We keep getting asked for a compact brushless linear actuator for assembly and press-in stations, where a pneumatic cylinder can't be positioned and a motor with a separate slide doesn't fit. I'd like us to build one, about 1,000 a year. It needs 55 mm of stroke, 1,000 N continuous and 3,000 N for up to 3 s, pushing or pulling, and 208 mm/s at the continuous force. It has to lift 100 kg and hold it when the power goes off. The customer's guides carry side forces and keep the load from turning. Play along the stroke should stay under 0.05 mm, and it should last 20 million full out-and-back cycles at 1,000 N. If the software fails and it runs into the end of travel at full speed with 100 kg on it, it has to survive.

It bolts on from the front with four M6 on a 90 mm circle, centred in a 70 mm bore, and the load takes an M6 screw. Keep it inside an 80 mm square, at most 210 mm behind the mounting face including its connectors, and under 4 kg. The drive is external: 48 V, 310 W, 7.8 A continuous and 23.4 A for 3 s. It wants incremental position with index and Hall signals. The customers' cables plug in from the rear: M12 L-coded with 4 pins for power, M12 A-coded with 12 pins for signals, M8 with 3 pins for a 24 V holding brake. Air is up to 40 °C, with dust and splashes: IP54 on the body, IP20 at the front. They must be able to regrease it without taking it off the machine.

We're a turning and milling shop. We don't wind motors or make bearings, and one fitter builds each unit at a bench with hand tools and a small press.

# The design

**What the numbers ask for**

The hard cases are 3,000 N either way, 208 mm/s at 1,000 N, a power cut under 100 kg, and a full-speed run into the end of travel. The 80 mm square and 210 mm length decide the layout.

**1. Turn the nut, not the screw**

- A motor in line behind a turning screw needs 97 mm for a 42 mm nut and its travel, 24 for thrust bearings, 28 for the windings, 22 for a brake and 44 for encoder and connectors. That is 215 mm before any coupling, so it is too long.
- A motor beside the screw has no room: with the screw centred in the 80 mm square, a 36 mm nut leaves 22 mm next to it, too little for 310 W.
- So a hollow rotor carries the nut at its front, and the screw retracts through the motor. The customer's guide stops the screw from turning.

The price is inertia. I estimate 420 kg mm² for the rotor, against 63 for the load (100 kg × (5/2π)²).

**2. A 20 × 5 ball screw**

At 90% efficiency, 1,000 N needs 1,000 × 5 / (2π × 0.9) = 0.88 N m, and 3,000 N needs 2.65 N m. A plain screw at 40% would need 6 N m at peak. A 10 mm lead would need 5.3 N m; a 2.5 mm lead would need 5,000 rpm. With 5 mm, 208 mm/s is 2,500 rpm.

The bought set is rated 8.6 kN, with 0.04 mm play. Its life at 1,000 N is 8.6³ = 636 million turns; 20 million cycles take 440 million.

**3. A frameless motor round the screw**

The bought 70 × 18 mm motor gives 1.25 N m at 8.2 A, so about 1.19 at the drive's 7.8 A, and 3.5 N m at peak. The 0.3 N m left over at rated force is what seal and bearings may take. Shaft power for the screw is 0.884 × 261 rad/s = 231 W. The air gap is 0.6 mm.

**4. Thrust stays in front of the motor**

Two 71909 angular contact bearings, back to back and preloaded, sit right behind the rotor's head. At the rear, they would send the working force through the thin tube under the magnets.

- Pushing: the force goes through the outer rings into a shoulder in the housing, then into the four M6 mounting bolts, 750 N each.
- Pulling: the six nut screws take 500 N each. The lock nut draws the inner rings forward, and the outer rings press through a shim on the front plate, which bears on the machine.

One row lasts (12.4 / 0.87)³ = 2,900 million turns at 1,000 N.

The shim is picked from 0.1 to 0.6 mm to nip the outer rings by 0.04 mm. Over 70 K the aluminium outgrows the 24 mm of steel by 24 × 11e-6 × 70 = 0.02 mm, so half the nip remains.

The rear 6807 bearing floats against a 60 N wave spring, because housing and rotor grow differently. An O-ring keeps its outer ring from creeping.

**5. A thin rotor with a deep blind bore**

The rotor is 42CrMo4, 142.5 mm long. Its bore takes the retracted screw. The nut's M6 threads leave at most 1 mm of steel outside them in the 55 mm head. A larger head would need a larger seal and more lip speed, already 7.2 m/s. The hardened seal track therefore lies behind the threads.

**6. A brake, because the screw runs backwards**

Ignoring friction, 1,000 N turns the rotor with 0.80 N m. The bought spring-applied brake holds 2.4 N m. Its disc floats on a 16 mm square, and the brake comes off to the rear while the bearing stays put.

**7. One buffer for both ends**

A polyurethane spring sits between two loose bronze washers on the screw's tail. Past either end of the stroke, a washer meets the nut or the rotor's floor after 0.5 mm.

The washers turn with the rotor and rub at 6.6 mm radius. With friction of 0.1 that is an arm of 0.66 mm, below the screw's 5/2π = 0.80 mm, so the stop doesn't wedge. It must stay greased: above about 0.12 it could.

I estimate 4.2 kN and 5.2 mm of squeeze in a full-speed overrun. The rotor has a well that gives the stop disc 6 mm. That counts the motor as off: still driving at 3.5 N m, it adds 3.5 × 5.2 / 0.80 = 23 J to the 16 J in rotor and load, and 6 mm won't do. A load on its way down adds 981 N × 5.2 mm = 5 J even with the motor off, and the squeeze must be worked out with that too. Limit switches on the customer's guide must cut the drive's torque and the brake's current without any software, or a raised load would run back down; how far ahead of the buffer has to be worked out, and will cost length, as the present 0.5 mm is gone in 2.4 ms. It depends on how fast the switches and the drive react, and on the speed the motor gains meanwhile. The model below has no room for this yet, and can't be released until it is settled.

**8. Keeping dirt out and getting grease in**

An FKM lip seal runs on the rotor's head, an O-ring seals the front plate, and foam gaskets seal both ends of the rear cover. The nut turns in front of the seal, and its screw heads reach 8 mm in front of the mounting face, within a finger's reach. A fixed aluminium cap therefore covers it, held on the front plate by three M2.5 screws and open only for the ball screw, with 1 mm all round. It fits inside the machine's 70 mm bore, and comes off before the screw set does.

The cap's own screw heads end 13 mm in front of the mounting face, so the ball screw's tip stands 36 mm out. A full overrun draws it in to 36 − 14.5 − 0.5 − 6 = 15 mm, which keeps a load wider than the screw 2 mm clear; from 31 mm it would come in to 10 mm and strike the cap. Whatever room the limit switches need at that end must be added to the tip as well.

For greasing, an M8 port in the plate lines up with an M6 port in the nut's rim. Both lean 15°: a radial pair would break out of either the flange's rear face or the plate's front.

**9. Sensing and wiring**

A magnet on the rotor's end faces the encoder board, whose sensor chip and line drivers aren't in the model yet. Its hub can be turned to phase and locked through a small side hole. No cable moves. Phase leads pass one side of the bearing plate and Hall leads the other; the brake's leads join the Hall leads behind it. Motor and brake leads end in keyed plugs at the lid, with slack behind the board.

**Making 1,000 a year**

- Housing: 6063 extrusion, bored from both ends. The corners are turned with the rear bore, then gripped to bore the front, which lines up the bearing seats.
- Front plate and bearing plate: 6061, turned and milled.
- Rear cover: hollow 6063 extrusion, rebated at both ends.
- Lid: 5052 sheet, laser cut. The two steel shims and the gaskets are also laser cut.
- Rotor: turned from quenched and tempered bar, hardened under the seal, ground on its seats.
- Front cap, lock nut, stop disc, washers and magnet hub: turned.
- Encoder board: four-layer FR4, machine placed.
- Bought: screw set, motor, bearings, brake, buffer, seals, connectors.
- Ordered outside, as we only turn and mill: extruding, laser cutting, hardening, grinding, anodising, blackening and board placement.

**Assembly**

1. Bond the stator into the housing from the rear.
2. Fit thrust bearings, lock nut, magnet ring and rear bearing to the rotor; guide it in from the front.
3. Pick the shim, and screw on the front plate with seal and O-ring.
4. Slide on the bearing plate with its spring and O-ring, then fit the brake.
5. Fit magnet hub, posts and board.
6. Fit the cover. Wire the lid on the bench, plug it in and close it. Set the encoder's phase through the side hole, and plug the hole.
7. Put buffer, washers and stop disc on the screw; insert the set from the front and tighten its six screws. Slide the cap over the screw and fasten it.

For service, the screw set comes out forwards once the cap is off, and the lid comes off without soldering.

**Check against the brief**

- Stroke 55 mm: met, 40.5 out and 14.5 in from the assembly position.
- 1,000 N: met on torque, 0.88 of 1.19 N m; seal drag to be tested.
- 3,000 N for 3 s: met on torque, 2.65 of 3.5 N m. The 23.4 A exceeds the M12 contacts' 16 A continuous rating, so their heating is to be tested.
- 208 mm/s under load: to be tested at 48 V.
- Holding 100 kg: met at standstill, three times over; catching a moving load is to be tested.
- Play: met when new, 0.04 of 0.05 mm, from the screw set's rating; the preloaded thrust bearings add none. Its growth with wear is to be tested.
- 20 million cycles: met by calculation for screw and bearings; seal wear to be tested.
- Overrun: missed if the motor still drives, until limit switches cut it; then to be tested.
- Square: met, 80 mm. Length: 187.5 mm with connectors as drawn; to be checked against 210 mm once the room for the limit switches is known.
- Mass: met, estimated at 3.05 to 3.35 kg against 4 kg.
- Mounting and cable interfaces: met, with four M6 on a 90 mm circle, a 70 mm centring ring and an M6 thread for the load; M12 L with 4 pins, M12 A with 12 and M8 with 3.
- Position, index and Hall signals: to be tested, once the board has its sensor and drivers.
- IP54 and heat in 40 °C air: to be tested. IP20: met by its sizes, as the cap leaves 1 mm round the screw and a 12.5 mm ball must not pass.
- Regreasing in place: met for the nut, once the rotor is turned until the two ports line up. The port doesn't reach the stop's washers, so a way to grease them on the machine must be worked out.
- One fitter, hand tools and a small press: to be tried; a tool that keeps the magnets off the stator as the rotor goes in has still to be designed.

Weak spots: the 1 mm of steel outside the nut's threads (its fatigue over 20 million cycles must be worked out before release), the stop's need for grease, and the rotor's inertia. There is no home switch either, so the machine must supply one: homing against the buffer would mean bridging a limit switch, and a software failure would then meet no guard. Whether the customers will fit home and limit switches has yet to be asked of them.

design.py (build123d, millimetres) builds the pieces and their assembly, and ends with product, the parts list, where each made piece names the folder of its shop programs. Its other words: bodies: what moves as one, the first standing still; joins: how the copies of a body hold; joints: a tree, each at 0 in the pose drawn; couples: gears, screws, belts and cables; cables: drawn only; order: each copy with the way it comes from, and how far; show: about six seconds of the product at work; stands: false if it is held, hung or bolted down; mounted: what a wall, door or bench holds; carries: the load of its use; yearly: how many are made in a year; spec: the ratings, loads, sizes and flows of such a product; drives: what moves each axis; tools: tool points with their payload; unit: two parts of one bought reducer or screw. Part 1 of 2:

FILE: design.py
"""Brushless ball-screw linear actuator: 80 mm flange, 55 mm stroke, 1,000 N, holding brake, incremental encoder.

Each piece is built about the actuator's axis: z runs from the mounting face to the rear, y toward the grease port.
A name that ends in _AT is a station, the distance behind the mounting face. A turned outline is a list of (diameter, z).
"""
import math

from build123d import *


# ---- Body
FLANGE = 80
EDGE_R = 1
CORNER_D = 105.5  # the corners are turned down to this behind the mounting threads
CORNER_AT, RUNOUT_R, RUNOUT_ANGLE = 60, 15, 30
PLATE_T, HOUSING_L, COVER_L, LID_T = 11.5, 123, 37, 2.5
HOUSING_END_AT = COVER_AT = PLATE_T + HOUSING_L
LID_AT = COVER_AT + COVER_L
REAR_AT = LID_AT + LID_T
BREAK, LEAD_IN = 0.3, 0.5  # edge break, and chamfer where pieces go together
SLIP, REGISTER_PLAY = 0.03, 0.08  # play of a slip fit, and of a spigot or square that carries no bearing; both come off the shaft
BOND = 0.05  # play of a bonded seat
M3_CORE, M3_CLEAR, M3_DEPTH, M3_DRILLED = 2.5, 3.4, 9, 11
M6_CORE = 5
DRILL_POINT = 140

# ---- Mounting face: four M6 on a 90 mm circle, 70 mm centring ring
PILOT_D, PILOT_H, OPENING_D = 70, 3, 60
MOUNT_PCD, MOUNT_CLEAR = 90, 6.3
MOUNT_THREAD, MOUNT_DRILLED = 16, 19.5  # in the housing, behind the plate
PLATE_SCREW_SQUARE, NOTCH_R, NOTCH_DEPTH = 74, 3.3, 3.2
PORT_AT, PORT_LEAN, PORT_D, PORT_CORE = 6.3, 15, 8, 6.8
PORT_THREAD, PORT_PLUG_L = 8.5, 6  # the thread ends in the wall, and the plug tightens in its run-out, 3 clear of the turning nut
PLUG_SUNK, NUT_PLUG_L, NUT_PORT_AHEAD = 1.2, 8, 0.1

# ---- Front cap: fixed over the turning nut, 1 clear of its screw heads, and narrower than the machine's 70 mm bore
CAP_D, CAP_BORE, CAP_H, CAP_FLOOR = PILOT_D - 2 * BREAK, 22, 7.5, 1.5
CAP_PCD, CAP_ANGLES, CAP_CLEAR = 64.6, (30, 150, 270), 2.7
CAP_CORE, CAP_THREAD, CAP_DRILLED = 2.05, 6, 8  # M2.5 in the front plate

# ---- Ball screw 20 x 5, right hand, with a flanged nut to DIN 69051
SCREW_D, LEAD = 20, 5
SCREW_L, STROKE, OVERTRAVEL = 115, 55, 0.5
TIP_AT = -36  # a full overrun leaves a wide load 2 clear of the front cap's screws
NOSE_D, NOSE_L, NOSE_FLATS, NOSE_TURN = 13, 3.5, 10, 6
TIP_THREAD, TIP_DRILLED = 14, 17  # depth of the M6 for the load
BALL_D, BALL_PCD, GROOVE_R, GROOVE_MOUTH = 3.175, 20.6, 1.68, 4.4
CREST_SEAM = 0.2  # the fold that rolling leaves along the crest
NUT_AT = 6  # the flange's seat on the rotor
NUT_FLANGE_D, NUT_FLANGE_T, NUT_FLATS = 58, 10, 44
NUT_D, NUT_BODY_L, NUT_BORE = 36, 32, 21.2
NUT_PCD, NUT_HOLE, NUT_ANGLES = 47, 6.6, (45, 90, 135, 225, 270, 315)
NUT_PORT_ANGLE, NUT_PORT_DEPTH, CHANNEL_D = 22.5, 9, 2.4
NUT_NOTCH_W, NUT_NOTCH_DEPTH = 7, 4  # the port's thread starts on the floor of a notch in the rim, clear of the flange's seat
FLAT_HOLE_D, FLAT_HOLE_DEPTH, FLAT_HOLE_STEP, FLAT_HOLE_BACK = 4.2, 7, 9, 3.6
WIPER_D, WIPER_SEAT, WIPER_T = 26.5, 4, 3.3
CIRCUITS, RETURN_D, RETURN_SLOT = 3, 12, 3.7
SCREW_END_AT = TIP_AT + SCREW_L
STROKE_OUT = SCREW_END_AT - (NUT_AT + NUT_BODY_L) - OVERTRAVEL
STROKE_IN = STROKE - STROKE_OUT

# ---- End stop on the screw's tail: one buffer between two loose washers, which serves both ends of the stroke
# The nut or the rotor's floor pushes one washer in and takes both round with it. The other then rubs, greased, on the stop disc or the
# screw's shoulder at radius 6.6: friction 0.1 makes 0.66 mm of that, under the screw's 0.8 mm a radian, so the stop doesn't wedge.
# A runaway at 208 mm/s with 100 kg behind it and the motor off squeezes the buffer 5.2 mm with 4.2 kN.
TAIL_D, TAIL_PLAY, TAIL_SHOULDER_D, TAIL_FLATS = 10, 0.05, 16, 8
BUFFER_D, BUFFER_BORE, BUFFER_L, BUFFER_FITTED, BUFFER_TRAVEL = 25, 10.5, 16, 15.5, 6  # ISO 10069-1
WASHER_D, WASHER_T = 29, 3
STOP_D, STOP_T, STOP_SLOT_DEPTH, STOP_HOLE, STOP_SINK, STOP_HEAD_D = 16, 5, 1.5, 5.5, 11.3, 11.2
STOP_THREAD, STOP_DRILLED = 11, 13.5  # M5
STOP_AT = SCREW_END_AT + 2 * WASHER_T + BUFFER_FITTED
TAIL_END = STOP_AT + STOP_SLOT_DEPTH - TIP_AT

# ---- Bearings and seals
# One row takes the whole thrust: at 1,000 N, (12.4 / 0.87)^3 = 2,900 million turns, 19,000 h at rated speed, against the ball screw's 640 million
THRUST_D, THRUST_OD, THRUST_W = 45, 68, 12  # 71909
THRUST_PCD, THRUST_BALL, THRUST_BALLS, THRUST_LIP = 56.5, 6.35, 20, 62.6
THRUST_AT = 21
SHOULDER_AT, SHOULDER_D, SHOULDER_T = THRUST_AT + 2 * THRUST_W, 63, 4
REAR_D, REAR_OD, REAR_W, REAR_PCD, REAR_BALL, REAR_BALLS = 35, 47, 7, 41, 3.5, 19  # 6807
JOURNAL_D = REAR_D + 0.01  # k5
WAVE_OD, WAVE_ID, WAVE_T, WAVE_H, WAVE_FITTED = 46.6, 42, 0.5, 2.1, 1.7  # free it is 3.5 high; drawn 0.2 into each seat
CREEP_GROOVE_D, CREEP_GROOVE_FROM, CREEP_GROOVE_W = REAR_OD + 2.5, 2.5, 2  # its O-ring keeps the floating ring from creeping round
SHIM_T, BEARING_SHIM, SPRING_SHIM = 0.3, (63.2, 67.6), (41.6, WAVE_OD)
SPIGOT_END_AT = THRUST_AT - SHIM_T
SEAL_OD, SEAL_W, SEAL_TIGHT, LIP_TIGHT = 63, 5, 0.25, 0.4
SEAL_AT = SPIGOT_END_AT - SEAL_W - LEAD_IN
CORD, GLAND_DEPTH, GLAND_W = 1.5, 1.15, 2.1  # static O-rings are squeezed by 23%
PLATE_RING_D, PLATE_GLAND_AT, MOUTH_D, MOUTH_L = 65, 13.2, 69.2, 1.6  # the housing's mouth is wider than the stretched ring, and leads it in at 20 degrees
PLATE_GLAND_D = THRUST_OD - 2 * GLAND_DEPTH
LOCK_NUT_D, LOCK_NUT_T, LOCK_NUT_PITCH, LOCK_SLOT_W, LOCK_SLOT_DEPTH = 53, 6, 1, 5, 2
LOCK_ANGLES = (0, 120, 240)  # spanner slots; a set screw stands opposite each
SET_SCREW_BRASS_D = 3  # thread, major diameter
SET_SCREW_BRASS_L = 4  # length with the tip
SET_SCREW_BRASS_PITCH = 0.5  # thread pitch, coarse
SET_SCREW_BRASS_KEY = 1.5  # hexagon socket, across flats
SET_SCREW_BRASS_SOCKET = 1.2  # socket depth
SET_SCREW_BRASS_TIP = 1.4  # tip diameter
SET_SCREW_BRASS_OUT = 0.7  # how far the tip stands out
SET_SCREW_BRASS_IN = 0.8  # how deep the tip sits in the screw

# ---- Frameless motor 70 x 18, 18 slots, 20 poles
STATOR_AT, STATOR_D, STATOR_BORE, STACK_L = 59, 70, 51, 18
SLOTS, TOOTH_W, SLOT_IN_D, SLOT_OUT_D, SLOT_MOUTH = 18, 4, 53.6, 65.2, 1.2
COIL_W, COIL_END, WINDING_ROOM_D = 9, 5, 68
POLES, AIR_GAP, ROTOR_BORE, BACK_IRON_D, MAGNET_OVERHANG = 20, 0.6, 40, 44.6, 2
MOTOR_ROOM_D = 74
LEAD_R, PHASE_WIRE, PHASE_LEAD_L, PHASE_ANGLES = 30, 1.8, 4, (90, 70, 110)
HALL_BOARD_T, HALL_PAD_PITCH, HALL_PAD_H, HALL_WIRES = 1.2, 1.4, 2.5, 5

# ---- Holding brake, behind the rear bearing
BRAKE_AT, BRAKE_D, BRAKE_L, BRAKE_BORE = 121.5, 60, 22, 26
BRAKE_BODY_L, BRAKE_GAP, ARMATURE_T, BRAKE_FLANGE_T = 12, 0.15, 3, 2.5
BRAKE_COIL_ID, BRAKE_COIL_OD, BRAKE_COIL_L = 31, 45, 9.5
BRAKE_PCD, BRAKE_ANGLES, BRAKE_SLEEVE_D = 52, (0, 120, 240), 5.5
BRAKE_SPRING_D, BRAKE_SPRING_L = 4.5, 9
BRAKE_DISC_D, BRAKE_SQUARE = 44, 16  # the square's play makes 0.7 degrees of backlash
BRAKE_WIRE, BRAKE_LEAD_X, BRAKE_LEAD_Z = 1.3, (-4.4, -2.8), 7

# ---- Bearing plate, and the room inside the cover and the housing's rear end
BEARING_PLATE_AT = 101.5
REAR_BEARING_AT = BEARING_PLATE_AT + 1
FLANGE_FROM, BEARING_FLANGE_T, REGISTER_L = BRAKE_AT - BEARING_PLATE_AT, 4, 4
BEARING_PLATE_T = FLANGE_FROM + BEARING_FLANGE_T
BOSS_D, BOSS_ROOT_D, BOSS_L, PLATE_HOLE_D = 54, 62, 10, 41
WAY_W, WAY_FLOOR, WAY_R = 13, 31.5, 3.5  # two cable ways in the rim
BEARING_SCREW_PCD = 82
ROOM, ROOM_CORNER_D, ROOM_R, ROOM_PLAY = 75, 89.6, 3, 0.8
POCKET_DEPTH = HOUSING_END_AT - BRAKE_AT
GASKET_T, GASKET_W, REBATE_DEPTH, REBATE_W = 1.5, 1.5, 1, 1.7  # foam, squeezed by a third when the metal faces meet

# ---- Side holes: the housing's set screw tightens on the bearing plate's band, the cover's in the end of its thread
SIDE_SCREW_AT, SIDE_SCREW_L = 114, 4
BAND_D = FLANGE - 2 * SIDE_SCREW_L
PHASING_HOLE_AT, PHASING_THREAD = 146, 3.8  # a key reaches the magnet hub's set screw through it
RIB_W, RIB_H, RIB_R = 8, 2.5, 1

# ---- Encoder
HUB_AT, HUB_D, HUB_L, HUB_BORE = 143, 12, 10, 6
MAGNET_D, MAGNET_T = 8, 2.5
POST_X, POST_Y, POST_L, POST_AF, POST_STUD, POST_THREAD, POST_DRILLED = 29, 17, 30, 5.5, 6, 7.5, 9.5
BOARD_AT = BEARING_PLATE_AT + BEARING_PLATE_T + POST_L
BOARD_W, BOARD_H, BOARD_T, BOARD_R, BOARD_HOLE = 68, 60, 1.6, 8, 3.2
GH_PITCH, GH_H, GH_BACK, GH_MOUTH, GH_PLUG_END = 1.25, 4.25, 1.6, 2.45, 4.75  # JST GH
SIGNAL_SOCKET, HALL_SOCKET = (0, 11.5), (6, -11.5)
SIGNAL_WIRES, SIGNAL_WIRE = 12, 0.8

# ---- Rear face with its three connectors
COVER_SCREW_SQUARE, COVER_SINK = 69, 6
M12_X, M12_Y, M8_Y = 20.1, 21, -26.5
M12_THREAD_D, M12_FLATS, M12_HEX_T, M12_OUT, M12_IN, M12_TAIL = 12, 18, 3, 13.5, 6, 8
M12_KEY, M12_PLAY, M12_RING_D = 5.2, 0.1, 12.5  # a flat on the thread, this far from its axis, clocks the shell in the lid's D hole
M12_INSERT_D, M12_NECK_D = 10, 8.6
M8_OUT, M8_COLLAR_T, M8_TAIL, M8_CORE, M8_INSERT_D = 9, 3, 8.5, 7, 6.6
M12_NUT_FLATS, M12_NUT_T = 15, 2.5

# ---- Keyed plugs of the motor's and the brake's leads; their sockets lie on the lid's inner face
PHASE_PAIR, PHASE_POLES, PHASE_MOUTH = (12.4, 5.2, 13), (0, -3.5, 3.5), (-17, -17)  # Amass MR30: width, height and length; U, V, W; place
COIL_PAIR, COIL_POLES, COIL_MOUTH = (6.4, 4, 12), (-1.25, 1.25), (20, -6)  # JST RCY
PAIR_WALL, PAIR_KEY, PAIR_NOSE, PAIR_GRIP, PAIR_TIGHT = 0.7, 1, 7, 6, 0.02

# ---- Rotor shaft, measured from its face
HEAD_D, HEAD_L, ABUTMENT_D = 55, THRUST_AT - NUT_AT, 52
NUT_SCREW_DEPTH, NUT_SCREW_DRILLED = 9.5, 12  # the screws enter 6, and the tap's lead leaves 7 of full thread
TRACK_FROM, TRACK_W, TRACK_CASE = 11, 3, 0.8  # the hardened band under the seal's lip; the threads ahead of it stay soft
RELIEF_W, RELIEF_DEPTH, THREAD_RELIEF_W = 1.5, 0.3, 2
THREAD_FROM = SHOULDER_AT - NUT_AT + LEAD_IN
THREAD_TO = THREAD_FROM + LOCK_NUT_T
COLLAR_D, RING_FROM = 43.4, STATOR_AT - MAGNET_OVERHANG - NUT_AT
RING_TO = RING_FROM + STACK_L + 2 * MAGNET_OVERHANG
TUBE_D, TUBE_END_D, TUBE_ROOM_D, TUBE_BORE, END_WALL = 37, 34.5, 35, 31, 3
BORE_DEPTH = STOP_AT + STROKE_IN + OVERTRAVEL - NUT_AT
WELL_D, WELL_DEPTH = STOP_D + 1, BORE_DEPTH + STOP_T + BUFFER_TRAVEL  # takes the stop disc while the buffer gives
PILOT_L = HEAD_L + 3
RECESS_D, RECESS_TO = 39, RING_FROM - 4
JOURNAL_FROM = REAR_BEARING_AT - NUT_AT
STUB_FROM, STUB_L = HUB_AT - NUT_AT, 5.5
SPINDLE_D, SQUARE_L, SQUARE_LEAD = 21, 8.5, 1.5
SHAFT_L = STUB_FROM + STUB_L


def polar(radius, angle):
    return radius * math.cos(math.radians(angle)), radius * math.sin(math.radians(angle))


def corners(x, y):
    return [(x, y), (-x, y), (-x, -y), (x, -y)]


MOUNT_HOLES = corners(*polar(MOUNT_PCD / 2, 45))
PLATE_SCREWS = corners(PLATE_SCREW_SQUARE / 2, PLATE_SCREW_SQUARE / 2)
BEARING_SCREWS = corners(*polar(BEARING_SCREW_PCD / 2, 45))
COVER_SCREWS = corners(COVER_SCREW_SQUARE / 2, COVER_SCREW_SQUARE / 2)
POSTS = corners(POST_X, POST_Y)
NUT_SCREWS = [polar(NUT_PCD / 2, angle) for angle in NUT_ANGLES]
CAP_SCREWS = [polar(CAP_PCD / 2, angle) for angle in CAP_ANGLES]
BRAKE_SCREWS = [polar(BRAKE_PCD / 2, angle) for angle in BRAKE_ANGLES]
BRAKE_SPRINGS = [polar(BRAKE_PCD / 2, angle + 60) for angle in BRAKE_ANGLES]
POWER_SPOT, SIGNAL_SPOT, BRAKE_SPOT = (-M12_X, M12_Y), (M12_X, M12_Y), (0, M8_Y)
POWER_PINS = [polar(2.6, angle) for angle in (270, 90, 20, 160)]  # U, V, W and the unused pin
SIGNAL_PINS = [polar(3.15, -10 - 40 * k) for k in range(9)] + [polar(1.2, -30 - 120 * k) for k in range(3)]
BRAKE_PINS = [(1.7, 0), (-1.7, 0), (0, 1.7)]

RUNOUT_RISE = RUNOUT_R * (1 - math.cos(math.radians(RUNOUT_ANGLE)))
RUNOUT_CONE = 4  # the cone runs on past the square's corners
CORNER_FROM = CORNER_AT - PLATE_T
RUNOUT_KNEE = (CORNER_D + 2 * RUNOUT_RISE, CORNER_FROM - RUNOUT_R * math.sin(math.radians(RUNOUT_ANGLE)))
RUNOUT_END = (RUNOUT_KNEE[0] + 2 * RUNOUT_CONE * math.tan(math.radians(RUNOUT_ANGLE)), RUNOUT_KNEE[1] - RUNOUT_CONE)

PLATE_PILOT = [(PILOT_D - 2 * BREAK, -PILOT_H), (PILOT_D, BREAK - PILOT_H), (PILOT_D, 0)]
PLATE_SPIGOT = [(THRUST_OD - REGISTER_PLAY, PLATE_T), (THRUST_OD - REGISTER_PLAY, SPIGOT_END_AT - LEAD_IN), (THRUST_OD - 2 * BREAK, SPIGOT_END_AT)]
PLATE_BORE = [(SEAL_OD + LEAD_IN, SPIGOT_END_AT), (SEAL_OD, SPIGOT_END_AT - LEAD_IN), (SEAL_OD, SEAL_AT), (OPENING_D, SEAL_AT),
              (OPENING_D, BREAK - PILOT_H), (OPENING_D + 2 * BREAK, -PILOT_H)]
HOUSING_FRONT_BORE = [(MOUTH_D, 0), (THRUST_OD, MOUTH_L), (THRUST_OD, SHOULDER_AT - PLATE_T),
                      (SHOULDER_D, SHOULDER_AT - PLATE_T), (SHOULDER_D, SHOULDER_AT + SHOULDER_T - PLATE_T)]
HOUSING_REAR_BORE = [(WINDING_ROOM_D, SHOULDER_AT + SHOULDER_T - PLATE_T), (WINDING_ROOM_D, STATOR_AT - PLATE_T),
                     (STATOR_D + BOND, STATOR_AT - PLATE_T), (STATOR_D + BOND, STATOR_AT + STACK_L - PLATE_T),
                     (MOTOR_ROOM_D, STATOR_AT + STACK_L + COIL_END - PLATE_T), (MOTOR_ROOM_D, BRAKE_AT - PLATE_T - BREAK),
                     (MOTOR_ROOM_D + 2 * BREAK, BRAKE_AT - PLATE_T), (MOTOR_ROOM_D + 2 * BREAK, HOUSING_L)]
SHAFT_HEAD = [(HEAD_D - 1, 0), (HEAD_D, 1.2), (HEAD_D, HEAD_L - 0.8), (ABUTMENT_D, HEAD_L)]
SHAFT_STEPS = [(THRUST_D, HEAD_L), (THRUST_D, THREAD_TO - 0.8), (COLLAR_D, THREAD_TO), (COLLAR_D, RING_FROM - BREAK), (COLLAR_D - 2 * BREAK, RING_FROM),
               (ROTOR_BORE - SLIP, RING_FROM), (ROTOR_BORE - SLIP, RING_TO), (TUBE_D, RING_TO + 3), (TUBE_D, JOURNAL_FROM),
               (JOURNAL_D, JOURNAL_FROM), (JOURNAL_D, JOURNAL_FROM + REAR_W), (TUBE_END_D, JOURNAL_FROM + REAR_W + 1),
               (TUBE_END_D, BORE_DEPTH + END_WALL - LEAD_IN), (TUBE_END_D - 2 * LEAD_IN, BORE_DEPTH + END_WALL),
               (SPINDLE_D, BORE_DEPTH + END_WALL), (SPINDLE_D, STUB_FROM - SQUARE_LEAD), (BRAKE_SQUARE - 1, STUB_FROM),
               (HUB_BORE - SLIP, STUB_FROM), (HUB_BORE - SLIP, SHAFT_L - LEAD_IN), (HUB_BORE - 2 * LEAD_IN, SHAFT_L)]
SHAFT_RELIEFS = [(THRUST_D - 2 * RELIEF_DEPTH, HEAD_L, RELIEF_W), (COLLAR_D, THREAD_FROM - THREAD_RELIEF_W, THREAD_RELIEF_W),
                 (REAR_D - 2 * RELIEF_DEPTH, JOURNAL_FROM, RELIEF_W)]  # diameter, from, width
SHAFT_BORE = [(NUT_D + 2 * LEAD_IN, 0), (NUT_D, LEAD_IN), (NUT_D, PILOT_L + 2), (TUBE_ROOM_D, PILOT_L + 3), (TUBE_ROOM_D, RING_TO - 2), (TUBE_BORE, RING_TO + 2)]
LOCK_NUT_RIM = [(ABUTMENT_D, 0), (LOCK_NUT_D, LEAD_IN), (LOCK_NUT_D, LOCK_NUT_T - BREAK), (LOCK_NUT_D - 2 * BREAK, LOCK_NUT_T)]
BEARING_PLATE_RIM = [(BOSS_D, 0), (BOSS_ROOT_D, BOSS_L), (BAND_D - 2 * LEAD_IN, BOSS_L), (BAND_D, BOSS_L + LEAD_IN), (BAND_D, FLANGE_FROM - REGISTER_L - 1),
                     (MOTOR_ROOM_D - SLIP, FLANGE_FROM - REGISTER_L), (MOTOR_ROOM_D - SLIP, FLANGE_FROM)]  # the register is turned to H7/g6
SPRING_SEAT = REAR_BEARING_AT + REAR_W + WAVE_FITTED + SHIM_T - BEARING_PLATE_AT
BEARING_PLATE_BORE = [(REAR_OD + 2 * LEAD_IN, 0), (REAR_OD, LEAD_IN), (REAR_OD, SPRING_SEAT), (PLATE_HOLE_D, SPRING_SEAT)]
BRAKE_SEAT = [(PLATE_HOLE_D, FLANGE_FROM), (BRAKE_D, FLANGE_FROM), (BRAKE_D, BEARING_PLATE_T - BREAK), (BRAKE_D + 2 * BREAK, BEARING_PLATE_T)]
HUB_RIM = [(HUB_D - 2 * BREAK, 0), (HUB_D, BREAK), (HUB_D, HUB_L - BREAK), (HUB_D - 2 * BREAK, HUB_L)]
HUB_POCKET = [(MAGNET_D + BOND + 2 * BREAK, HUB_L), (MAGNET_D + BOND, HUB_L - BREAK), (MAGNET_D + BOND, HUB_L - MAGNET_T), (HUB_BORE, HUB_L - MAGNET_T)]
STOP_RIM = [(STOP_D - 2 * BREAK, 0), (STOP_D, BREAK), (STOP_D, STOP_T - LEAD_IN), (STOP_D - 2 * LEAD_IN, STOP_T)]
WASHER_RIM = [(WASHER_D - 2 * BREAK, 0), (WASHER_D, BREAK), (WASHER_D, WASHER_T - BREAK), (WASHER_D - 2 * BREAK, WASHER_T)]
WASHER_BORE = [(TAIL_D + 2 * BREAK, WASHER_T), (TAIL_D, WASHER_T - BREAK), (TAIL_D, BREAK), (TAIL_D + 2 * BREAK, 0)]

UP = (Align.CENTER, Align.CENTER, Align.MIN)
DOWN = (Align.CENTER, Align.CENTER, Align.MAX)
# Mouths of the grease ports, z pointing out of the hole
PLATE_PORT = Location((0, FLANGE / 2, PORT_AT), (PORT_LEAN - 90, 0, 0))
NUT_PORT = (Rot(0, 0, NUT_PORT_ANGLE) * Pos(0, 0, -NUT_AT - NUT_PORT_AHEAD) * PLATE_PORT
            * Pos(0, 0, (NUT_FLANGE_D - FLANGE) / 2 / math.cos(math.radians(PORT_LEAN)) - NUT_NOTCH_DEPTH))


def side_hole(z, radius=FLANGE / 2):
    """Mouth of a hole that enters from -x, z pointing out of it."""
    return Location((-radius, 0, z), (0, -90, 0))


LOCK_HOLES = [Rot(0, 0, angle) * side_hole(LOCK_NUT_T / 2, LOCK_NUT_D / 2) for angle in LOCK_ANGLES]


def section(outline):
    """Half section of a turned piece, to revolve about z."""
    with BuildSketch(Plane.XZ) as half:
        with BuildLine():
            Polyline(*[(d / 2, z) for d, z in outline], close=True)
        make_face()
    return half.sketch


def ring(inner, outer, low, high):
    return section([(inner, low), (outer, low), (outer, high), (inner, high)])


def blind_thread(d, core, depth, drilled):
    """What drill and tap take out of a blind hole, from z = 0 downward."""
    point = core / 2 / math.tan(math.radians(DRILL_POINT / 2))
    with BuildPart() as hole:
        revolve(section([(0, 0), (d, 0), (d, -depth), (core, -depth), (core, -drilled), (0, -drilled - point)]), Axis.Z)
    return hole.part


def trimmed_square(width, corner_d, radius=0):
    """A square whose corners are cut by a circle."""
    with BuildSketch() as outline:
        Rectangle(width, width)
        Circle(corner_d / 2, mode=Mode.INTERSECT)
        if radius:
            fillet(outline.vertices(), radius)
    return outline.sketch


def keyed_circle(radius, flat):
    """A circle with a flat toward +y."""
    with BuildSketch() as outline:
        Circle(radius)
        with Locations((0, flat)):
            Rectangle(2 * radius, radius, align=(Align.CENTER, Align.MIN), mode=Mode.SUBTRACT)
    return outline.sketch


def room_outline(wider=0):
    """The room inside the cover, made wider all round."""
    return trimmed_square(ROOM + 2 * wider, ROOM_CORNER_D + 2 * wider, ROOM_R + wider)


def cover_section():
    """The cover's extrusion, with a rib inside that thickens the wall for the side hole."""
    with BuildSketch() as die:
        add(trimmed_square(FLANGE, CORNER_D))
        add(room_outline(), mode=Mode.SUBTRACT)
        with Locations((-ROOM / 2, 0)):
            Rectangle(RIB_H, RIB_W, align=(Align.MIN, Align.CENTER))
        fillet([corner for corner in die.vertices() if abs(corner.Y) < RIB_W], RIB_R)
    return die.sketch


# ---------------------------------------------------------------- made pieces
def make_front_plate():
    """Carries the centring ring and the shaft seal; its spigot clamps the thrust bearings' outer rings through a shim."""
    with BuildPart() as plate:
        with BuildSketch():
            RectangleRounded(FLANGE, FLANGE, EDGE_R)
            Circle(SEAL_OD / 2 + LEAD_IN, mode=Mode.SUBTRACT)
        extrude(amount=PLATE_T)
        revolve(section(PLATE_PILOT + PLATE_SPIGOT + PLATE_BORE), Axis.Z)
        revolve(ring(PLATE_GLAND_D, THRUST_OD, PLATE_GLAND_AT, PLATE_GLAND_AT + GLAND_W), Axis.Z, mode=Mode.SUBTRACT)
        with BuildSketch():  # corner notches for the screw heads
            with Locations(*corners(PLATE_SCREW_SQUARE / 2 + NOTCH_R, PLATE_SCREW_SQUARE / 2 + NOTCH_R)):
                RectangleRounded(4 * NOTCH_R, 4 * NOTCH_R, NOTCH_R)
        extrude(amount=NOTCH_DEPTH, mode=Mode.SUBTRACT)
        with Locations(*PLATE_SCREWS):
            Hole(M3_CLEAR / 2)
        with Locations(*MOUNT_HOLES):
            Hole(MOUNT_CLEAR / 2)
        for_cap = blind_thread(2.5, CAP_CORE, CAP_THREAD, CAP_DRILLED)
        with Locations(*[Location((x, y, -PILOT_H), (180, 0, 0)) for x, y in CAP_SCREWS]):
            add(for_cap, mode=Mode.SUBTRACT)
        with Locations(PLATE_PORT):
            Cylinder(PORT_CORE / 2, FLANGE - OPENING_D + PORT_D, mode=Mode.SUBTRACT)
            Cylinder(PORT_D / 2, 2 * PORT_THREAD, mode=Mode.SUBTRACT)
    return plate.part


def make_front_cap():
    """Keeps fingers off the turning nut; z = 0 is its front, and the ball screw slides through its hole."""
    with BuildPart() as cap:
        revolve(section([(CAP_BORE, CAP_FLOOR), (CAP_BORE, BREAK), (CAP_BORE + 2 * BREAK, 0), (CAP_D - 2 * BREAK, 0), (CAP_D, BREAK),
                         (CAP_D, CAP_H), (OPENING_D, CAP_H), (OPENING_D, CAP_FLOOR)]), Axis.Z)
        with Locations(*CAP_SCREWS):
            Hole(CAP_CLEAR / 2)
    return cap.part


def make_housing():
    """Bearing seat, stator seat and the mounting threads; z = 0 is the face under the front plate."""
    with BuildPart() as housing:
        with BuildSketch():
            RectangleRounded(FLANGE, FLANGE, EDGE_R)
        extrude(amount=HOUSING_L)
        with BuildSketch(Plane.XZ):  # the turned corners and their run-out
            with BuildLine():
                knee, end = (RUNOUT_KNEE[0] / 2, RUNOUT_KNEE[1]), (RUNOUT_END[0] / 2, RUNOUT_END[1])
                TangentArc((CORNER_D / 2, CORNER_FROM), knee, tangent=(0, -1))
                Polyline(knee, end, (end[0], HOUSING_L), (CORNER_D / 2, HOUSING_L), (CORNER_D / 2, CORNER_FROM))
            make_face()
        revolve(axis=Axis.Z, mode=Mode.SUBTRACT)
        revolve(section([(0, 0)] + HOUSING_FRONT_BORE + HOUSING_REAR_BORE + [(0, HOUSING_L)]), Axis.Z, mode=Mode.SUBTRACT)
        with BuildSketch(Plane.XY.offset(HOUSING_L)):  # pocket for the bearing plate's flange
            add(room_outline())
        extrude(amount=-POCKET_DEPTH, mode=Mode.SUBTRACT)
        m3 = blind_thread(3, M3_CORE, M3_DEPTH, M3_DRILLED)
        m6 = blind_thread(6, M6_CORE, MOUNT_THREAD, MOUNT_DRILLED)
        with Locations(*[Location(spot, (180, 0, 0)) for spot in MOUNT_HOLES]):
            add(m6, mode=Mode.SUBTRACT)
        with Locations(*[Location(spot, (180, 0, 0)) for spot in PLATE_SCREWS]):
            add(m3, mode=Mode.SUBTRACT)
        with Locations(*[(x, y, HOUSING_L) for x, y in COVER_SCREWS], *[(x, y, HOUSING_L - POCKET_DEPTH) for x, y in BEARING_SCREWS]):
            add(m3, mode=Mode.SUBTRACT)
        with Locations(side_hole(SIDE_SCREW_AT - PLATE_T)):
            Cylinder(1.5, FLANGE - MOTOR_ROOM_D, align=DOWN, mode=Mode.SUBTRACT)
    return housing.part


def make_rear_cover():
    """A rebate in each end takes a gasket, so that the screws clamp metal on metal."""
    with BuildPart() as cover:
        extrude(cover_section(), COVER_L)
        with BuildSketch(Plane.XY, Plane.XY.offset(COVER_L - REBATE_DEPTH)):
            add(room_outline(REBATE_W))
        extrude(amount=REBATE_DEPTH, mode=Mode.SUBTRACT)
        with Locations(*COVER_SCREWS):
            Hole(M3_CLEAR / 2)
        with Locations(side_hole(PHASING_HOLE_AT - COVER_AT)):
            Cylinder(M3_CORE / 2, FLANGE - ROOM + RIB_H, align=DOWN, mode=Mode.SUBTRACT)
            Cylinder(1.5, PHASING_THREAD, align=DOWN, mode=Mode.SUBTRACT)
    return cover.part


def make_gasket():
    """Closed-cell EPDM foam with an adhesive back."""
    with BuildPart() as gasket:
        with BuildSketch():
            add(room_outline(GASKET_W))
            add(room_outline(), mode=Mode.SUBTRACT)
        extrude(amount=GASKET_T)
    return gasket.part


def make_bearing_shim():
    """Picked at assembly, from 0.1 to 0.6 thick, so that the spigot nips the outer rings by 0.04 and still holds them in a warm housing; the pair's preload is ground into its rings."""
    with BuildPart() as shim:
        revolve(ring(*BEARING_SHIM, 0, SHIM_T), Axis.Z)
    return shim.part


def make_spring_shim():
    """Keeps the wave spring's crests off the aluminium."""
    with BuildPart() as shim:
        revolve(ring(*SPRING_SHIM, 0, SHIM_T), Axis.Z)
    return shim.part


def make_lid():
    with BuildPart() as lid:
        extrude(trimmed_square(FLANGE, CORNER_D), LID_T)
        with Locations(*[(x, y, LID_T) for x, y in COVER_SCREWS]):
            CounterSinkHole(M3_CLEAR / 2, COVER_SINK / 2, counter_sink_angle=90)
        with BuildSketch():
            with Locations(POWER_SPOT, SIGNAL_SPOT):
                add(keyed_circle(M12_THREAD_D / 2 + M12_PLAY, M12_KEY + M12_PLAY))
        extrude(amount=LID_T, mode=Mode.SUBTRACT)
        with Locations(BRAKE_SPOT):
            Hole(4)  # M8 x 1
    return lid.part


def make_rotor_shaft():
    """Takes the ball nut at the front and the retracted screw in a blind bore; behind the rear journal come the brake's square and the encoder's stub."""
    with BuildPart() as shaft:
        bore = [(0, WELL_DEPTH), (WELL_D, WELL_DEPTH), (WELL_D, BORE_DEPTH), (TUBE_BORE, BORE_DEPTH)] + SHAFT_BORE[::-1]
        revolve(section(SHAFT_HEAD + SHAFT_STEPS + [(0, SHAFT_L)] + bore), Axis.Z)
        for d, z, width in SHAFT_RELIEFS:
            revolve(ring(d, HEAD_D, z, z + width), Axis.Z, mode=Mode.SUBTRACT)
        revolve(ring(TUBE_BORE, RECESS_D, PILOT_L, RECESS_TO), Axis.Z, mode=Mode.SUBTRACT)
        m6 = blind_thread(6, M6_CORE, NUT_SCREW_DEPTH, NUT_SCREW_DRILLED)
        with Locations(*[Location(spot, (180, 0, 0)) for spot in NUT_SCREWS]):
            add(m6, mode=Mode.SUBTRACT)
        with BuildSketch(Plane.XY.offset(STUB_FROM)):
            Circle(SPINDLE_D)
            Rectangle(BRAKE_SQUARE - REGISTER_PLAY, BRAKE_SQUARE - REGISTER_PLAY, mode=Mode.SUBTRACT)
        extrude(amount=-SQUARE_L, mode=Mode.SUBTRACT)
    return shaft.part


def make_lock_nut():
    """M45 x 1, with slots in its back for a tube spanner; three brass-tipped set screws lock it evenly, and spare the shaft's thread."""
    with BuildPart() as nut:
        revolve(section([(THRUST_D, 0)] + LOCK_NUT_RIM + [(THRUST_D, LOCK_NUT_T)]), Axis.Z)
        with Locations(*[Location((*polar(LOCK_NUT_D / 2, angle), LOCK_NUT_T), (0, 0, angle)) for angle in LOCK_ANGLES]):
            Box(THRUST_D / 2, LOCK_SLOT_W, LOCK_SLOT_DEPTH, align=DOWN, mode=Mode.SUBTRACT)
        with Locations(*LOCK_HOLES):
            Cylinder(1.5, LOCK_NUT_D - THRUST_D, align=DOWN, mode=Mode.SUBTRACT)
    return nut.part


def make_bearing_plate():
    """Slides over the floating bearing; behind it a recess centres the brake, which comes off with plate and bearing left in place."""
    with BuildPart() as plate:
        revolve(section([(0, 0)] + BEARING_PLATE_RIM + [(0, FLANGE_FROM)]), Axis.Z)
        with BuildSketch(Plane.XY.offset(FLANGE_FROM)):
            add(room_outline(-ROOM_PLAY / 2))
        extrude(amount=BEARING_FLANGE_T)
        revolve(section([(0, 0)] + BEARING_PLATE_BORE + BRAKE_SEAT + [(0, BEARING_PLATE_T)]), Axis.Z, mode=Mode.SUBTRACT)
        revolve(ring(PLATE_HOLE_D, CREEP_GROOVE_D, CREEP_GROOVE_FROM, CREEP_GROOVE_FROM + CREEP_GROOVE_W), Axis.Z, mode=Mode.SUBTRACT)
        with BuildSketch():
            with GridLocations(0, 2 * WAY_FLOOR + WAY_W, 1, 2):
                RectangleRounded(WAY_W, WAY_W, WAY_R)
        extrude(amount=BEARING_PLATE_T, mode=Mode.SUBTRACT)
        for_brake, for_post = blind_thread(3, M3_CORE, M3_DEPTH, M3_DRILLED), blind_thread(3, M3_CORE, POST_THREAD, POST_DRILLED)
        with Locations(*[(x, y, FLANGE_FROM) for x, y in BRAKE_SCREWS]):
            add(for_brake, mode=Mode.SUBTRACT)
        with Locations(*[(x, y, BEARING_PLATE_T) for x, y in POSTS]):
            add(for_post, mode=Mode.SUBTRACT)
        with Locations(*BEARING_SCREWS):
            Hole(M3_CLEAR / 2)
    return plate.part


def make_magnet_hub():
    """Holds the encoder magnet clear of the steel shaft; it is turned to phase, then locked by its set screw."""
    with BuildPart() as hub:
        revolve(section([(HUB_BORE, BREAK), (HUB_BORE + 2 * BREAK, 0)] + HUB_RIM + HUB_POCKET), Axis.Z)
        with Locations(side_hole(PHASING_HOLE_AT - HUB_AT, HUB_D / 2)):
            Cylinder(1.5, HUB_D / 2, align=DOWN, mode=Mode.SUBTRACT)
    return hub.part


def make_stop_disc():
    """Keeps the screw from running out of the nut. Its slot sits over the tail's flats, so the washer's drag never reaches its screw."""
    with BuildPart() as disc:
        revolve(section([(0, 0)] + STOP_RIM + [(0, STOP_T)]), Axis.Z)
        with Locations((0, 0, STOP_T)):
            CounterSinkHole(STOP_HOLE / 2, STOP_SINK / 2, counter_sink_angle=90)
        Box(2 * STOP_D, TAIL_FLATS, STOP_SLOT_DEPTH, align=UP, mode=Mode.SUBTRACT)
    return disc.part


def make_stop_washer():
    """Turns and slides on the screw's tail."""
    with BuildPart() as washer:
        revolve(section(WASHER_RIM + WASHER_BORE), Axis.Z)
    return washer.part


def make_encoder_board():
    """Covers the brake and the turning hub; the leads pass its long edges, and their slack lies behind it."""
    with BuildPart() as board:
        with BuildSketch():
            RectangleRounded(BOARD_W, BOARD_H, BOARD_R)
            with Locations(*POSTS):
                Circle(BOARD_HOLE / 2, mode=Mode.SUBTRACT)
        extrude(amount=BOARD_T)
    return board.part


# ---------------------------------------------------------------- ball screw set
def ball_track(mouth=0):
    """One turn of the ball groove, starting on +x at z = 0; a rolled screw's groove flares to its mouth."""
    r = BALL_PCD / 2
    with BuildPart() as track:
        with BuildLine() as path:
            Helix(LEAD, LEAD, r)
        with BuildSketch(Plane.XZ):
            if mouth:
                dr, dz = polar(GROOVE_R, 116)
                with BuildLine():
                    ThreePointArc((r + dr, dz), (r - GROOVE_R, 0), (r + dr, -dz))
                    Polyline((r + dr, -dz), (r, -mouth / 2), (r, mouth / 2), (r + dr, dz))
                make_face()
            else:
                with Locations((r, 0)):
                    Circle(GROOVE_R)
        sweep(path=path.wire(), is_frenet=True)
    return track.part


def crest_seam():
    """One turn of the seam, half a lead on from the ball groove."""
    r, z = SCREW_D / 2, LEAD / 2
    with BuildPart() as seam:
        with BuildLine() as path:
            Helix(LEAD, LEAD, r, center=(0, 0, z))
        with BuildSketch(Plane.XZ):
            Polygon((r - CREST_SEAM, z), (r + CREST_SEAM, z - CREST_SEAM), (r + CREST_SEAM, z + CREST_SEAM), align=None)
        sweep(path=path.wire(), is_frenet=True)
    return seam.part


def make_ball_screw():
    """z = 0 is the tip, with the M6 thread for the load and a nose with spanner flats; the tail carries the end stop."""
    track, seam = ball_track(GROOVE_MOUTH), crest_seam()
    first = (NUT_AT - TIP_AT) % LEAD - LEAD
    tail = TAIL_D - TAIL_PLAY
    with BuildPart() as screw:
        with Locations(Location((0, 0, NOSE_L), (0, 0, 90))):
            Cylinder(SCREW_D / 2, SCREW_L - NOSE_L, align=UP)
        chamfer(screw.edges().filter_by(GeomType.CIRCLE).sort_by(Axis.Z)[0], 2 * LEAD_IN)
        chamfer(screw.edges().filter_by(GeomType.CIRCLE).sort_by(Axis.Z)[-1], (SCREW_D - TAIL_SHOULDER_D) / 2)
        with Locations(*[(0, 0, first + k * LEAD) for k in range(SCREW_L // LEAD + 2)]):
            add(track, mode=Mode.SUBTRACT)
            add(seam, mode=Mode.SUBTRACT)
        revolve(section([(0, 0), (NOSE_D - 2 * LEAD_IN, 0), (NOSE_D, LEAD_IN), (NOSE_D, NOSE_L), (0, NOSE_L)]), Axis.Z)
        with PolarLocations(NOSE_FLATS / 2 + 2, 2, NOSE_TURN):
            Box(4, NOSE_D, NOSE_L - LEAD_IN, align=UP, mode=Mode.SUBTRACT)
        add(blind_thread(6, M6_CORE, TIP_THREAD, TIP_DRILLED), rotation=(180, 0, 0), mode=Mode.SUBTRACT)
        Cone(3 + BREAK, 3, BREAK, align=UP, mode=Mode.SUBTRACT)
        revolve(section([(0, SCREW_L), (tail, SCREW_L), (tail, TAIL_END - BREAK), (tail - 2 * BREAK, TAIL_END), (0, TAIL_END)]), Axis.Z)
        with Locations((0, 0, TAIL_END)):
            with GridLocations(0, TAIL_FLATS - REGISTER_PLAY + TAIL_D, 1, 2):
                Box(TAIL_D, TAIL_D, STOP_SLOT_DEPTH + BREAK, align=DOWN, mode=Mode.SUBTRACT)
            add(blind_thread(5, 4.2, STOP_THREAD, STOP_DRILLED), mode=Mode.SUBTRACT)
    return screw.part


def make_stop_buffer():
    """Drawn at its free length, 0.25 into each washer."""
    with BuildPart() as buffer:
        revolve(ring(BUFFER_BORE, BUFFER_D, 0, BUFFER_L), Axis.Z)
    return buffer.part


# Each return lies over a crest, a third of a turn on from the one before
RETURNS = [Location((0, 0, LEAD * (1.5 + k + k / CIRCUITS)), (0, 0, 360 * k / CIRCUITS)) for k in range(CIRCUITS)]


def make_ball_nut():
    """z = 0 is the flange's seat."""
    track, face, d = ball_track(), -NUT_FLANGE_T, NUT_D - SLIP
    with BuildPart() as nut:
        with Locations(Location((0, 0, face), (0, 0, 90))):
            Cylinder(NUT_FLANGE_D / 2, NUT_FLANGE_T, align=UP)
        with PolarLocations(NUT_FLATS / 2 + 5, 2):
            Box(10, NUT_FLANGE_D, NUT_FLANGE_T, align=DOWN, mode=Mode.SUBTRACT)
        chamfer(nut.faces().sort_by(Axis.Z)[0].edges(), LEAD_IN)
        revolve(section([(0, 0), (d, 0), (d, NUT_BODY_L - LEAD_IN), (d - 2 * LEAD_IN, NUT_BODY_L), (0, NUT_BODY_L)]), Axis.Z)
        with Locations(Rot(0, 0, 90)):
            Hole(NUT_BORE / 2)
        with Locations(*[(0, 0, k * LEAD) for k in range(-2, NUT_BODY_L // LEAD)]):
            add(track, mode=Mode.SUBTRACT)
        with Locations((0, 0, face), (0, 0, NUT_BODY_L - WIPER_SEAT)):
            Cylinder(WIPER_D / 2, WIPER_SEAT, align=UP, mode=Mode.SUBTRACT)
        with Locations((0, 0, face)):
            Cone(WIPER_D / 2 + LEAD_IN, WIPER_D / 2, LEAD_IN, align=UP, mode=Mode.SUBTRACT)
        with Locations(*NUT_SCREWS):
            Hole(NUT_HOLE / 2)
        with Locations(*[Location((NUT_FLATS / 2, y, face + FLAT_HOLE_BACK), (0, 90, 0)) for y in (0, -FLAT_HOLE_STEP)]):
            Hole(FLAT_HOLE_D / 2, FLAT_HOLE_DEPTH)
        with Locations(*[place * Rot(0, 90, 0) for place in RETURNS]):
            Cylinder(RETURN_D / 2, NUT_D, align=UP, mode=Mode.SUBTRACT)
        with Locations(NUT_PORT):
            Hole(3, NUT_PORT_DEPTH)
        with BuildSketch(Plane(NUT_PORT)):  # the port's notch, open toward the seat
            with Locations((0, -NUT_NOTCH_W / 2)):
                SlotCenterToCenter(NUT_NOTCH_W, NUT_NOTCH_W, rotation=90)
        extrude(amount=2 * NUT_NOTCH_DEPTH, mode=Mode.SUBTRACT)
        with Locations(Rot(0, 0, NUT_PORT_ANGLE) * Location((0, 0, -WIPER_SEAT), (-90, 0, 0))):  # grease channel to the balls
            Cylinder(CHANNEL_D / 2, NUT_FLANGE_D / 2 - NUT_NOTCH_DEPTH - NUT_PORT_DEPTH + 1, align=UP, mode=Mode.SUBTRACT)
    return nut.part


def make_ball_return():
    """A plug whose slanted slot lifts the balls over the crest, back to the start of their turn."""
    with BuildPart() as plug:
        revolve(ring(NUT_BORE, NUT_D - 2 * BREAK, -RETURN_D, RETURN_D), Axis.Z)
        Cylinder(RETURN_D / 2, NUT_D, rotation=(0, 90, 0), align=UP, mode=Mode.INTERSECT)
        with Locations(Location((SCREW_D / 2, 0, 0), (-21, 0, 0))):
            Box(2 * RETURN_SLOT, 2 * RETURN_D, RETURN_SLOT, mode=Mode.SUBTRACT)
    return plug.part


def make_ball_circuit():
    """Seventeen balls under load over 300 degrees, and three on their way back."""
    loaded = [(*polar(BALL_PCD / 2, a), LEAD * (a / 360 - 0.5)) for a in (30 + 300 * k / 16 for k in range(17))]
    lifted = [(*polar((SCREW_D + BALL_D) / 2 + 0.15, a), -a / 15) for a in (-15, 0, 15)]
    with BuildPart() as balls:
        with Locations(*loaded, *lifted):
            Sphere(BALL_D / 2)
    return balls.part


def make_wiper():
    with BuildPart() as wiper:
        revolve(ring(SCREW_D + 0.2, WIPER_D, 0, WIPER_T), Axis.Z)
    return wiper.part


# ---------------------------------------------------------------- motor
def make_stator_stack():
    with BuildPart() as stack:
        revolve(ring(STATOR_BORE, STATOR_D, 0, STACK_L), Axis.Z)
        chamfer(stack.edges().filter_by(GeomType.CIRCLE).group_by(SortBy.RADIUS)[-1], BREAK)
        with BuildSketch():
            Circle(SLOT_OUT_D / 2)
            Circle(SLOT_IN_D / 2, mode=Mode.SUBTRACT)
            with PolarLocations(LEAD_R, SLOTS, 90):
                Rectangle(STATOR_D - STATOR_BORE, TOOTH_W, mode=Mode.SUBTRACT)
            with PolarLocations(STATOR_BORE / 2, SLOTS, 90 + 180 / SLOTS):
                Rectangle(4, SLOT_MOUTH)
        extrude(amount=STACK_L, mode=Mode.SUBTRACT)
    return stack.part


def make_stator_coils():
    """One coil round each tooth."""
    with BuildPart() as coil:
        with BuildSketch(Plane.YZ.offset(SLOT_IN_D / 2 + 0.1)):
            RectangleRounded(COIL_W, STACK_L + 2 * COIL_END, 3)
            Rectangle(TOOTH_W, STACK_L, mode=Mode.SUBTRACT)
        extrude(amount=(SLOT_OUT_D - SLOT_IN_D) / 2 - 0.5)
    with BuildPart() as coils:
        with Locations((0, 0, STACK_L / 2)):
            with PolarLocations(0, SLOTS, 90):
                add(coil.part)
    return coils.part


HALL_PADS = [((k - 2) * HALL_PAD_PITCH, -LEAD_R) for k in range(HALL_WIRES)]


def make_hall_board():
    """A half ring on the coils' ends; its three sensors reach down beside the magnets, 120 electrical degrees apart."""
    top = STACK_L + COIL_END
    with BuildPart() as board:
        revolve(ring(STATOR_BORE + 0.4, 2 * LEAD_R + 4, top, top + HALL_BOARD_T), Axis.Z, 180)
        mirror(about=Plane.XZ, mode=Mode.REPLACE)
        with Locations((0, 0, top)):
            with PolarLocations(STATOR_BORE / 2 + 0.7, 3, 270 - 240 / POLES, 720 / POLES):
                Box(1, 2.8, COIL_END - 0.2, align=DOWN)
        with Locations(*[(x, y, top) for x, y in HALL_PADS]):
            Box(1.2, 1.2, HALL_PAD_H, align=UP)
    return board.part


def make_phase_leads():
    with BuildPart() as leads:
        with Locations(*[(*polar(LEAD_R, angle), STACK_L + COIL_END) for angle in PHASE_ANGLES]):
            Cylinder(PHASE_WIRE / 2, PHASE_LEAD_L, align=UP)
    return leads.part


def make_magnet_ring():
    """Twenty magnets on a steel ring."""
    outer, length = STATOR_BORE - 2 * AIR_GAP, STACK_L + 2 * MAGNET_OVERHANG
    with BuildPart() as rotor:
        revolve(ring(ROTOR_BORE, outer, 0, length), Axis.Z)
        chamfer(rotor.edges().filter_by(GeomType.CIRCLE).group_by(SortBy.RADIUS)[0], BREAK)
        with PolarLocations(outer / 2, POLES, 180 / POLES):
            Box(outer - BACK_IRON_D, 0.6, length, align=UP, mode=Mode.SUBTRACT)
    return rotor.part

# ---------------------------------------------------------------- bearings and seals
def race(bore, outer, width, pcd, ball, lip=0):
    """Section of a bearing ring with its ball groove; lip is the diameter to which an angular contact ring is opened toward +z."""
    with BuildSketch(Plane.XZ) as half:
        with Locations(((bore + outer) / 4, width / 2)):
            Rectangle((outer - bore) / 2, width)
        chamfer(half.vertices(), 0.04 * width)
        with Locations((pcd / 2, width / 2)):
            Circle(0.52 * ball, mode=Mode.SUBTRACT)
            if lip:
                Rectangle(lip - pcd, width / 2, align=(Align.CENTER, Align.MIN), mode=Mode.SUBTRACT)
    return half.sketch


def make_outer_ring(outer, width, pcd, ball, lip=0):
    """With a seal or shield on each side, which keeps the grease in for life."""
    with BuildPart() as outer_ring:
        revolve(race(pcd + 0.6 * ball, outer, width, pcd, ball, lip), Axis.Z)
        for z in (LEAD_IN, width - LEAD_IN - BREAK):
            revolve(ring(pcd - 0.55 * ball, pcd + 1.2 * ball, z, z + BREAK), Axis.Z)
    return outer_ring.part


def make_inner_ring(bore, width, pcd, ball):
    with BuildPart() as inner_ring:
        revolve(race(bore, pcd - 0.6 * ball, width, pcd, ball), Axis.Z)
    return inner_ring.part


def make_caged_balls(width, pcd, ball, count):
    with BuildPart() as balls:
        revolve(ring(pcd - 0.35 * ball, pcd + 0.35 * ball, width / 2 - 0.2 * ball, width / 2 + 0.6 * ball), Axis.Z)
        with Locations((0, 0, width / 2)):
            with PolarLocations(pcd / 2, count):
                Sphere(ball / 2)
    return balls.part


def make_wave_spring():
    wave = (WAVE_H - WAVE_T) / 2
    rims = [Edge.make_spline([(*polar(d / 2, a), wave + wave * math.cos(math.radians(3 * a))) for a in range(0, 360, 10)], periodic=True)
            for d in (WAVE_ID, WAVE_OD)]
    with BuildPart() as spring:
        extrude(Face.make_surface_from_curves(*rims), amount=WAVE_T, dir=(0, 0, 1))
    return spring.part


def make_shaft_seal():
    """Packed with grease, its lip runs on the head's hardened track, behind the screw holes, and keeps dust and spray out; lip and jacket have their free sizes."""
    jacket, lip = SEAL_OD + SEAL_TIGHT, HEAD_D - LIP_TIGHT
    with BuildPart() as seal:
        revolve(section([(HEAD_D + 1, 0), (SEAL_OD - 2 * BREAK, 0), (jacket, LEAD_IN), (jacket, SEAL_W), (SEAL_OD - 2.4, SEAL_W), (SEAL_OD - 2.4, 1.2),
                         (HEAD_D + 2.6, 1.2), (HEAD_D + 1.8, SEAL_W - 0.8), (HEAD_D + 1, SEAL_W - 0.8), (lip, SEAL_W - 1.5), (HEAD_D + 1, 1.8)]), Axis.Z)
    return seal.part


def make_o_ring(bore):
    with BuildPart() as o_ring:
        Torus((bore + CORD) / 2, CORD / 2)
    return o_ring.part


# ---------------------------------------------------------------- brake; z = 0 is the seat of its magnet body
ARMATURE_FROM = BRAKE_BODY_L + BRAKE_GAP
DISC_FROM, DISC_TO = ARMATURE_FROM + ARMATURE_T, BRAKE_L - BRAKE_FLANGE_T


def make_brake_body():
    """Magnet body, spacer sleeves and friction flange."""
    with BuildPart() as body:
        revolve(ring(BRAKE_BORE, BRAKE_D - REGISTER_PLAY, 0, BRAKE_BODY_L), Axis.Z)
        chamfer(body.faces().sort_by(Axis.Z)[0].edges(), LEAD_IN)
        revolve(ring(BRAKE_COIL_ID, BRAKE_COIL_OD, BRAKE_BODY_L - BRAKE_COIL_L, BRAKE_BODY_L), Axis.Z, mode=Mode.SUBTRACT)
        with Locations(*[(x, y, BRAKE_BODY_L) for x, y in BRAKE_SPRINGS]):
            Cylinder(BRAKE_SPRING_D / 2 + 0.1, BRAKE_SPRING_L - BRAKE_GAP, align=DOWN, mode=Mode.SUBTRACT)
        with Locations(*[(x, y, BRAKE_BODY_L) for x, y in BRAKE_SCREWS]):
            Cylinder(BRAKE_SLEEVE_D / 2, DISC_TO - BRAKE_BODY_L, align=UP)
        revolve(ring(BRAKE_BORE, BRAKE_D, DISC_TO, BRAKE_L), Axis.Z)
        with Locations(*BRAKE_SCREWS):
            Hole(M3_CLEAR / 2)
        with Locations(*[Location((x, 0, BRAKE_LEAD_Z), (90, 0, 0)) for x in BRAKE_LEAD_X]):  # ways for the coil's leads
            with Locations((0, 0, BRAKE_COIL_ID / 2 + 2)):
                Cylinder(BRAKE_WIRE / 2 + 0.1, BRAKE_D / 2, align=UP, mode=Mode.SUBTRACT)
    return body.part


def make_brake_coil():
    with BuildPart() as coil:
        revolve(ring(BRAKE_COIL_ID, BRAKE_COIL_OD, BRAKE_BODY_L - BRAKE_COIL_L, BRAKE_BODY_L - LEAD_IN), Axis.Z)
    return coil.part


def make_brake_springs():
    with BuildPart() as springs:
        with BuildSketch(Plane.XY.offset(ARMATURE_FROM)):
            with Locations(*BRAKE_SPRINGS):
                Circle(BRAKE_SPRING_D / 2)
                Circle(BRAKE_SPRING_D / 2 - 0.9, mode=Mode.SUBTRACT)
        extrude(amount=-BRAKE_SPRING_L)
    return springs.part


def make_brake_armature():
    with BuildPart() as armature:
        revolve(ring(BRAKE_BORE, BRAKE_D - 1, ARMATURE_FROM, DISC_FROM), Axis.Z)
        with Locations(*BRAKE_SCREWS):
            Hole(BRAKE_SLEEVE_D / 2 + 0.1)
    return armature.part


def make_brake_disc():
    """Floats on the shaft's square; it shows in the flange's bore as the brake goes on."""
    with BuildPart() as disc:
        with BuildSketch(Plane.XY.offset(DISC_FROM)):
            Circle(BRAKE_DISC_D / 2)
            RectangleRounded(BRAKE_SQUARE, BRAKE_SQUARE, 1, mode=Mode.SUBTRACT)
        extrude(amount=DISC_TO - DISC_FROM)
    return disc.part


# ---------------------------------------------------------------- encoder and connectors
def make_encoder_magnet():
    with BuildPart() as magnet:
        Cylinder(MAGNET_D / 2, MAGNET_T, align=UP)
        chamfer(magnet.edges().filter_by(GeomType.CIRCLE), 0.2)
    return magnet.part


def make_post():
    with BuildPart() as post:
        Cylinder(0.59 * POST_AF, POST_L, align=UP)
        chamfer(post.edges().filter_by(GeomType.CIRCLE), 0.08 * POST_AF)
        with BuildSketch():
            RegularPolygon(POST_AF / 2, 6, major_radius=False, rotation=30)
        extrude(amount=POST_L, mode=Mode.INTERSECT)
        revolve(section([(0, -POST_STUD), (2.4, -POST_STUD), (3, BREAK - POST_STUD), (3, -0.75), (2.35, -0.75), (2.35, 0), (0, 0)]), Axis.Z)
        with Locations((0, 0, POST_L)):
            Hole(1.5, POST_STUD)
    return post.part


def make_board_socket(pins):
    """JST GH, side entry; it stands on z = 0 and opens toward -y. A window in its roof takes the plug's latch."""
    span = (pins - 1) * GH_PITCH
    with BuildPart() as socket:
        with Locations((0, (GH_BACK - GH_MOUTH) / 2)):
            Box(span + 4.5, GH_BACK + GH_MOUTH, GH_H, align=UP)
        with Locations((0, -GH_MOUTH, 0.5)):
            Box(span + 2.6, 2 * 3.4, GH_H - 1.1, align=UP, mode=Mode.SUBTRACT)
        with Locations((0, -1, 1)):
            Box(3.2, 1.4, GH_H, align=UP, mode=Mode.SUBTRACT)
    return socket.part


def make_board_plug(pins):
    span, nose = (pins - 1) * GH_PITCH, 3.4 - GH_MOUTH
    with BuildPart() as plug:
        with Locations((0, (nose - GH_PLUG_END) / 2, 0.5)):
            Box(span + 2.5, nose + GH_PLUG_END, 2, align=UP)
        with BuildSketch(Plane.YZ):  # the latch: an arm with a ramped barb
            Polygon((nose, 2.5), (nose, 3.55), (-0.4, 3.55), (-1.6, 4), (-1.6, 3.55), (-GH_PLUG_END, 3.55), (-GH_PLUG_END, 3.1),
                    (nose - 0.6, 3.1), (nose - 0.6, 2.5), align=None)
        extrude(amount=1.5, both=True)
    return plug.part


def pair_outline(width, height, inset):
    """Section of a wire-to-wire plug; two cut corners let it in one way only."""
    with BuildSketch(Plane.XZ) as outline:
        with Locations((0, height / 2)):
            Rectangle(width - 2 * inset, height - 2 * inset)
        chamfer(outline.vertices().group_by(Axis.X)[0], PAIR_KEY)
    return outline.sketch


def make_lead_socket(width, height, length):
    """It lies on z = 0 and opens toward -y; drawn without its contacts, whose springs hold the plug"""
    with BuildPart() as socket:
        extrude(pair_outline(width, height, 0), length, dir=(0, 1, 0))
        extrude(pair_outline(width, height, PAIR_WALL), PAIR_NOSE + BREAK, dir=(0, 1, 0), mode=Mode.SUBTRACT)
    return socket.part


def make_lead_plug(width, height):
    with BuildPart() as plug:
        extrude(pair_outline(width, height, BREAK), PAIR_GRIP, dir=(0, -1, 0))
        extrude(pair_outline(width, height, PAIR_WALL - PAIR_TIGHT), PAIR_NOSE, dir=(0, 1, 0))
    return plug.part
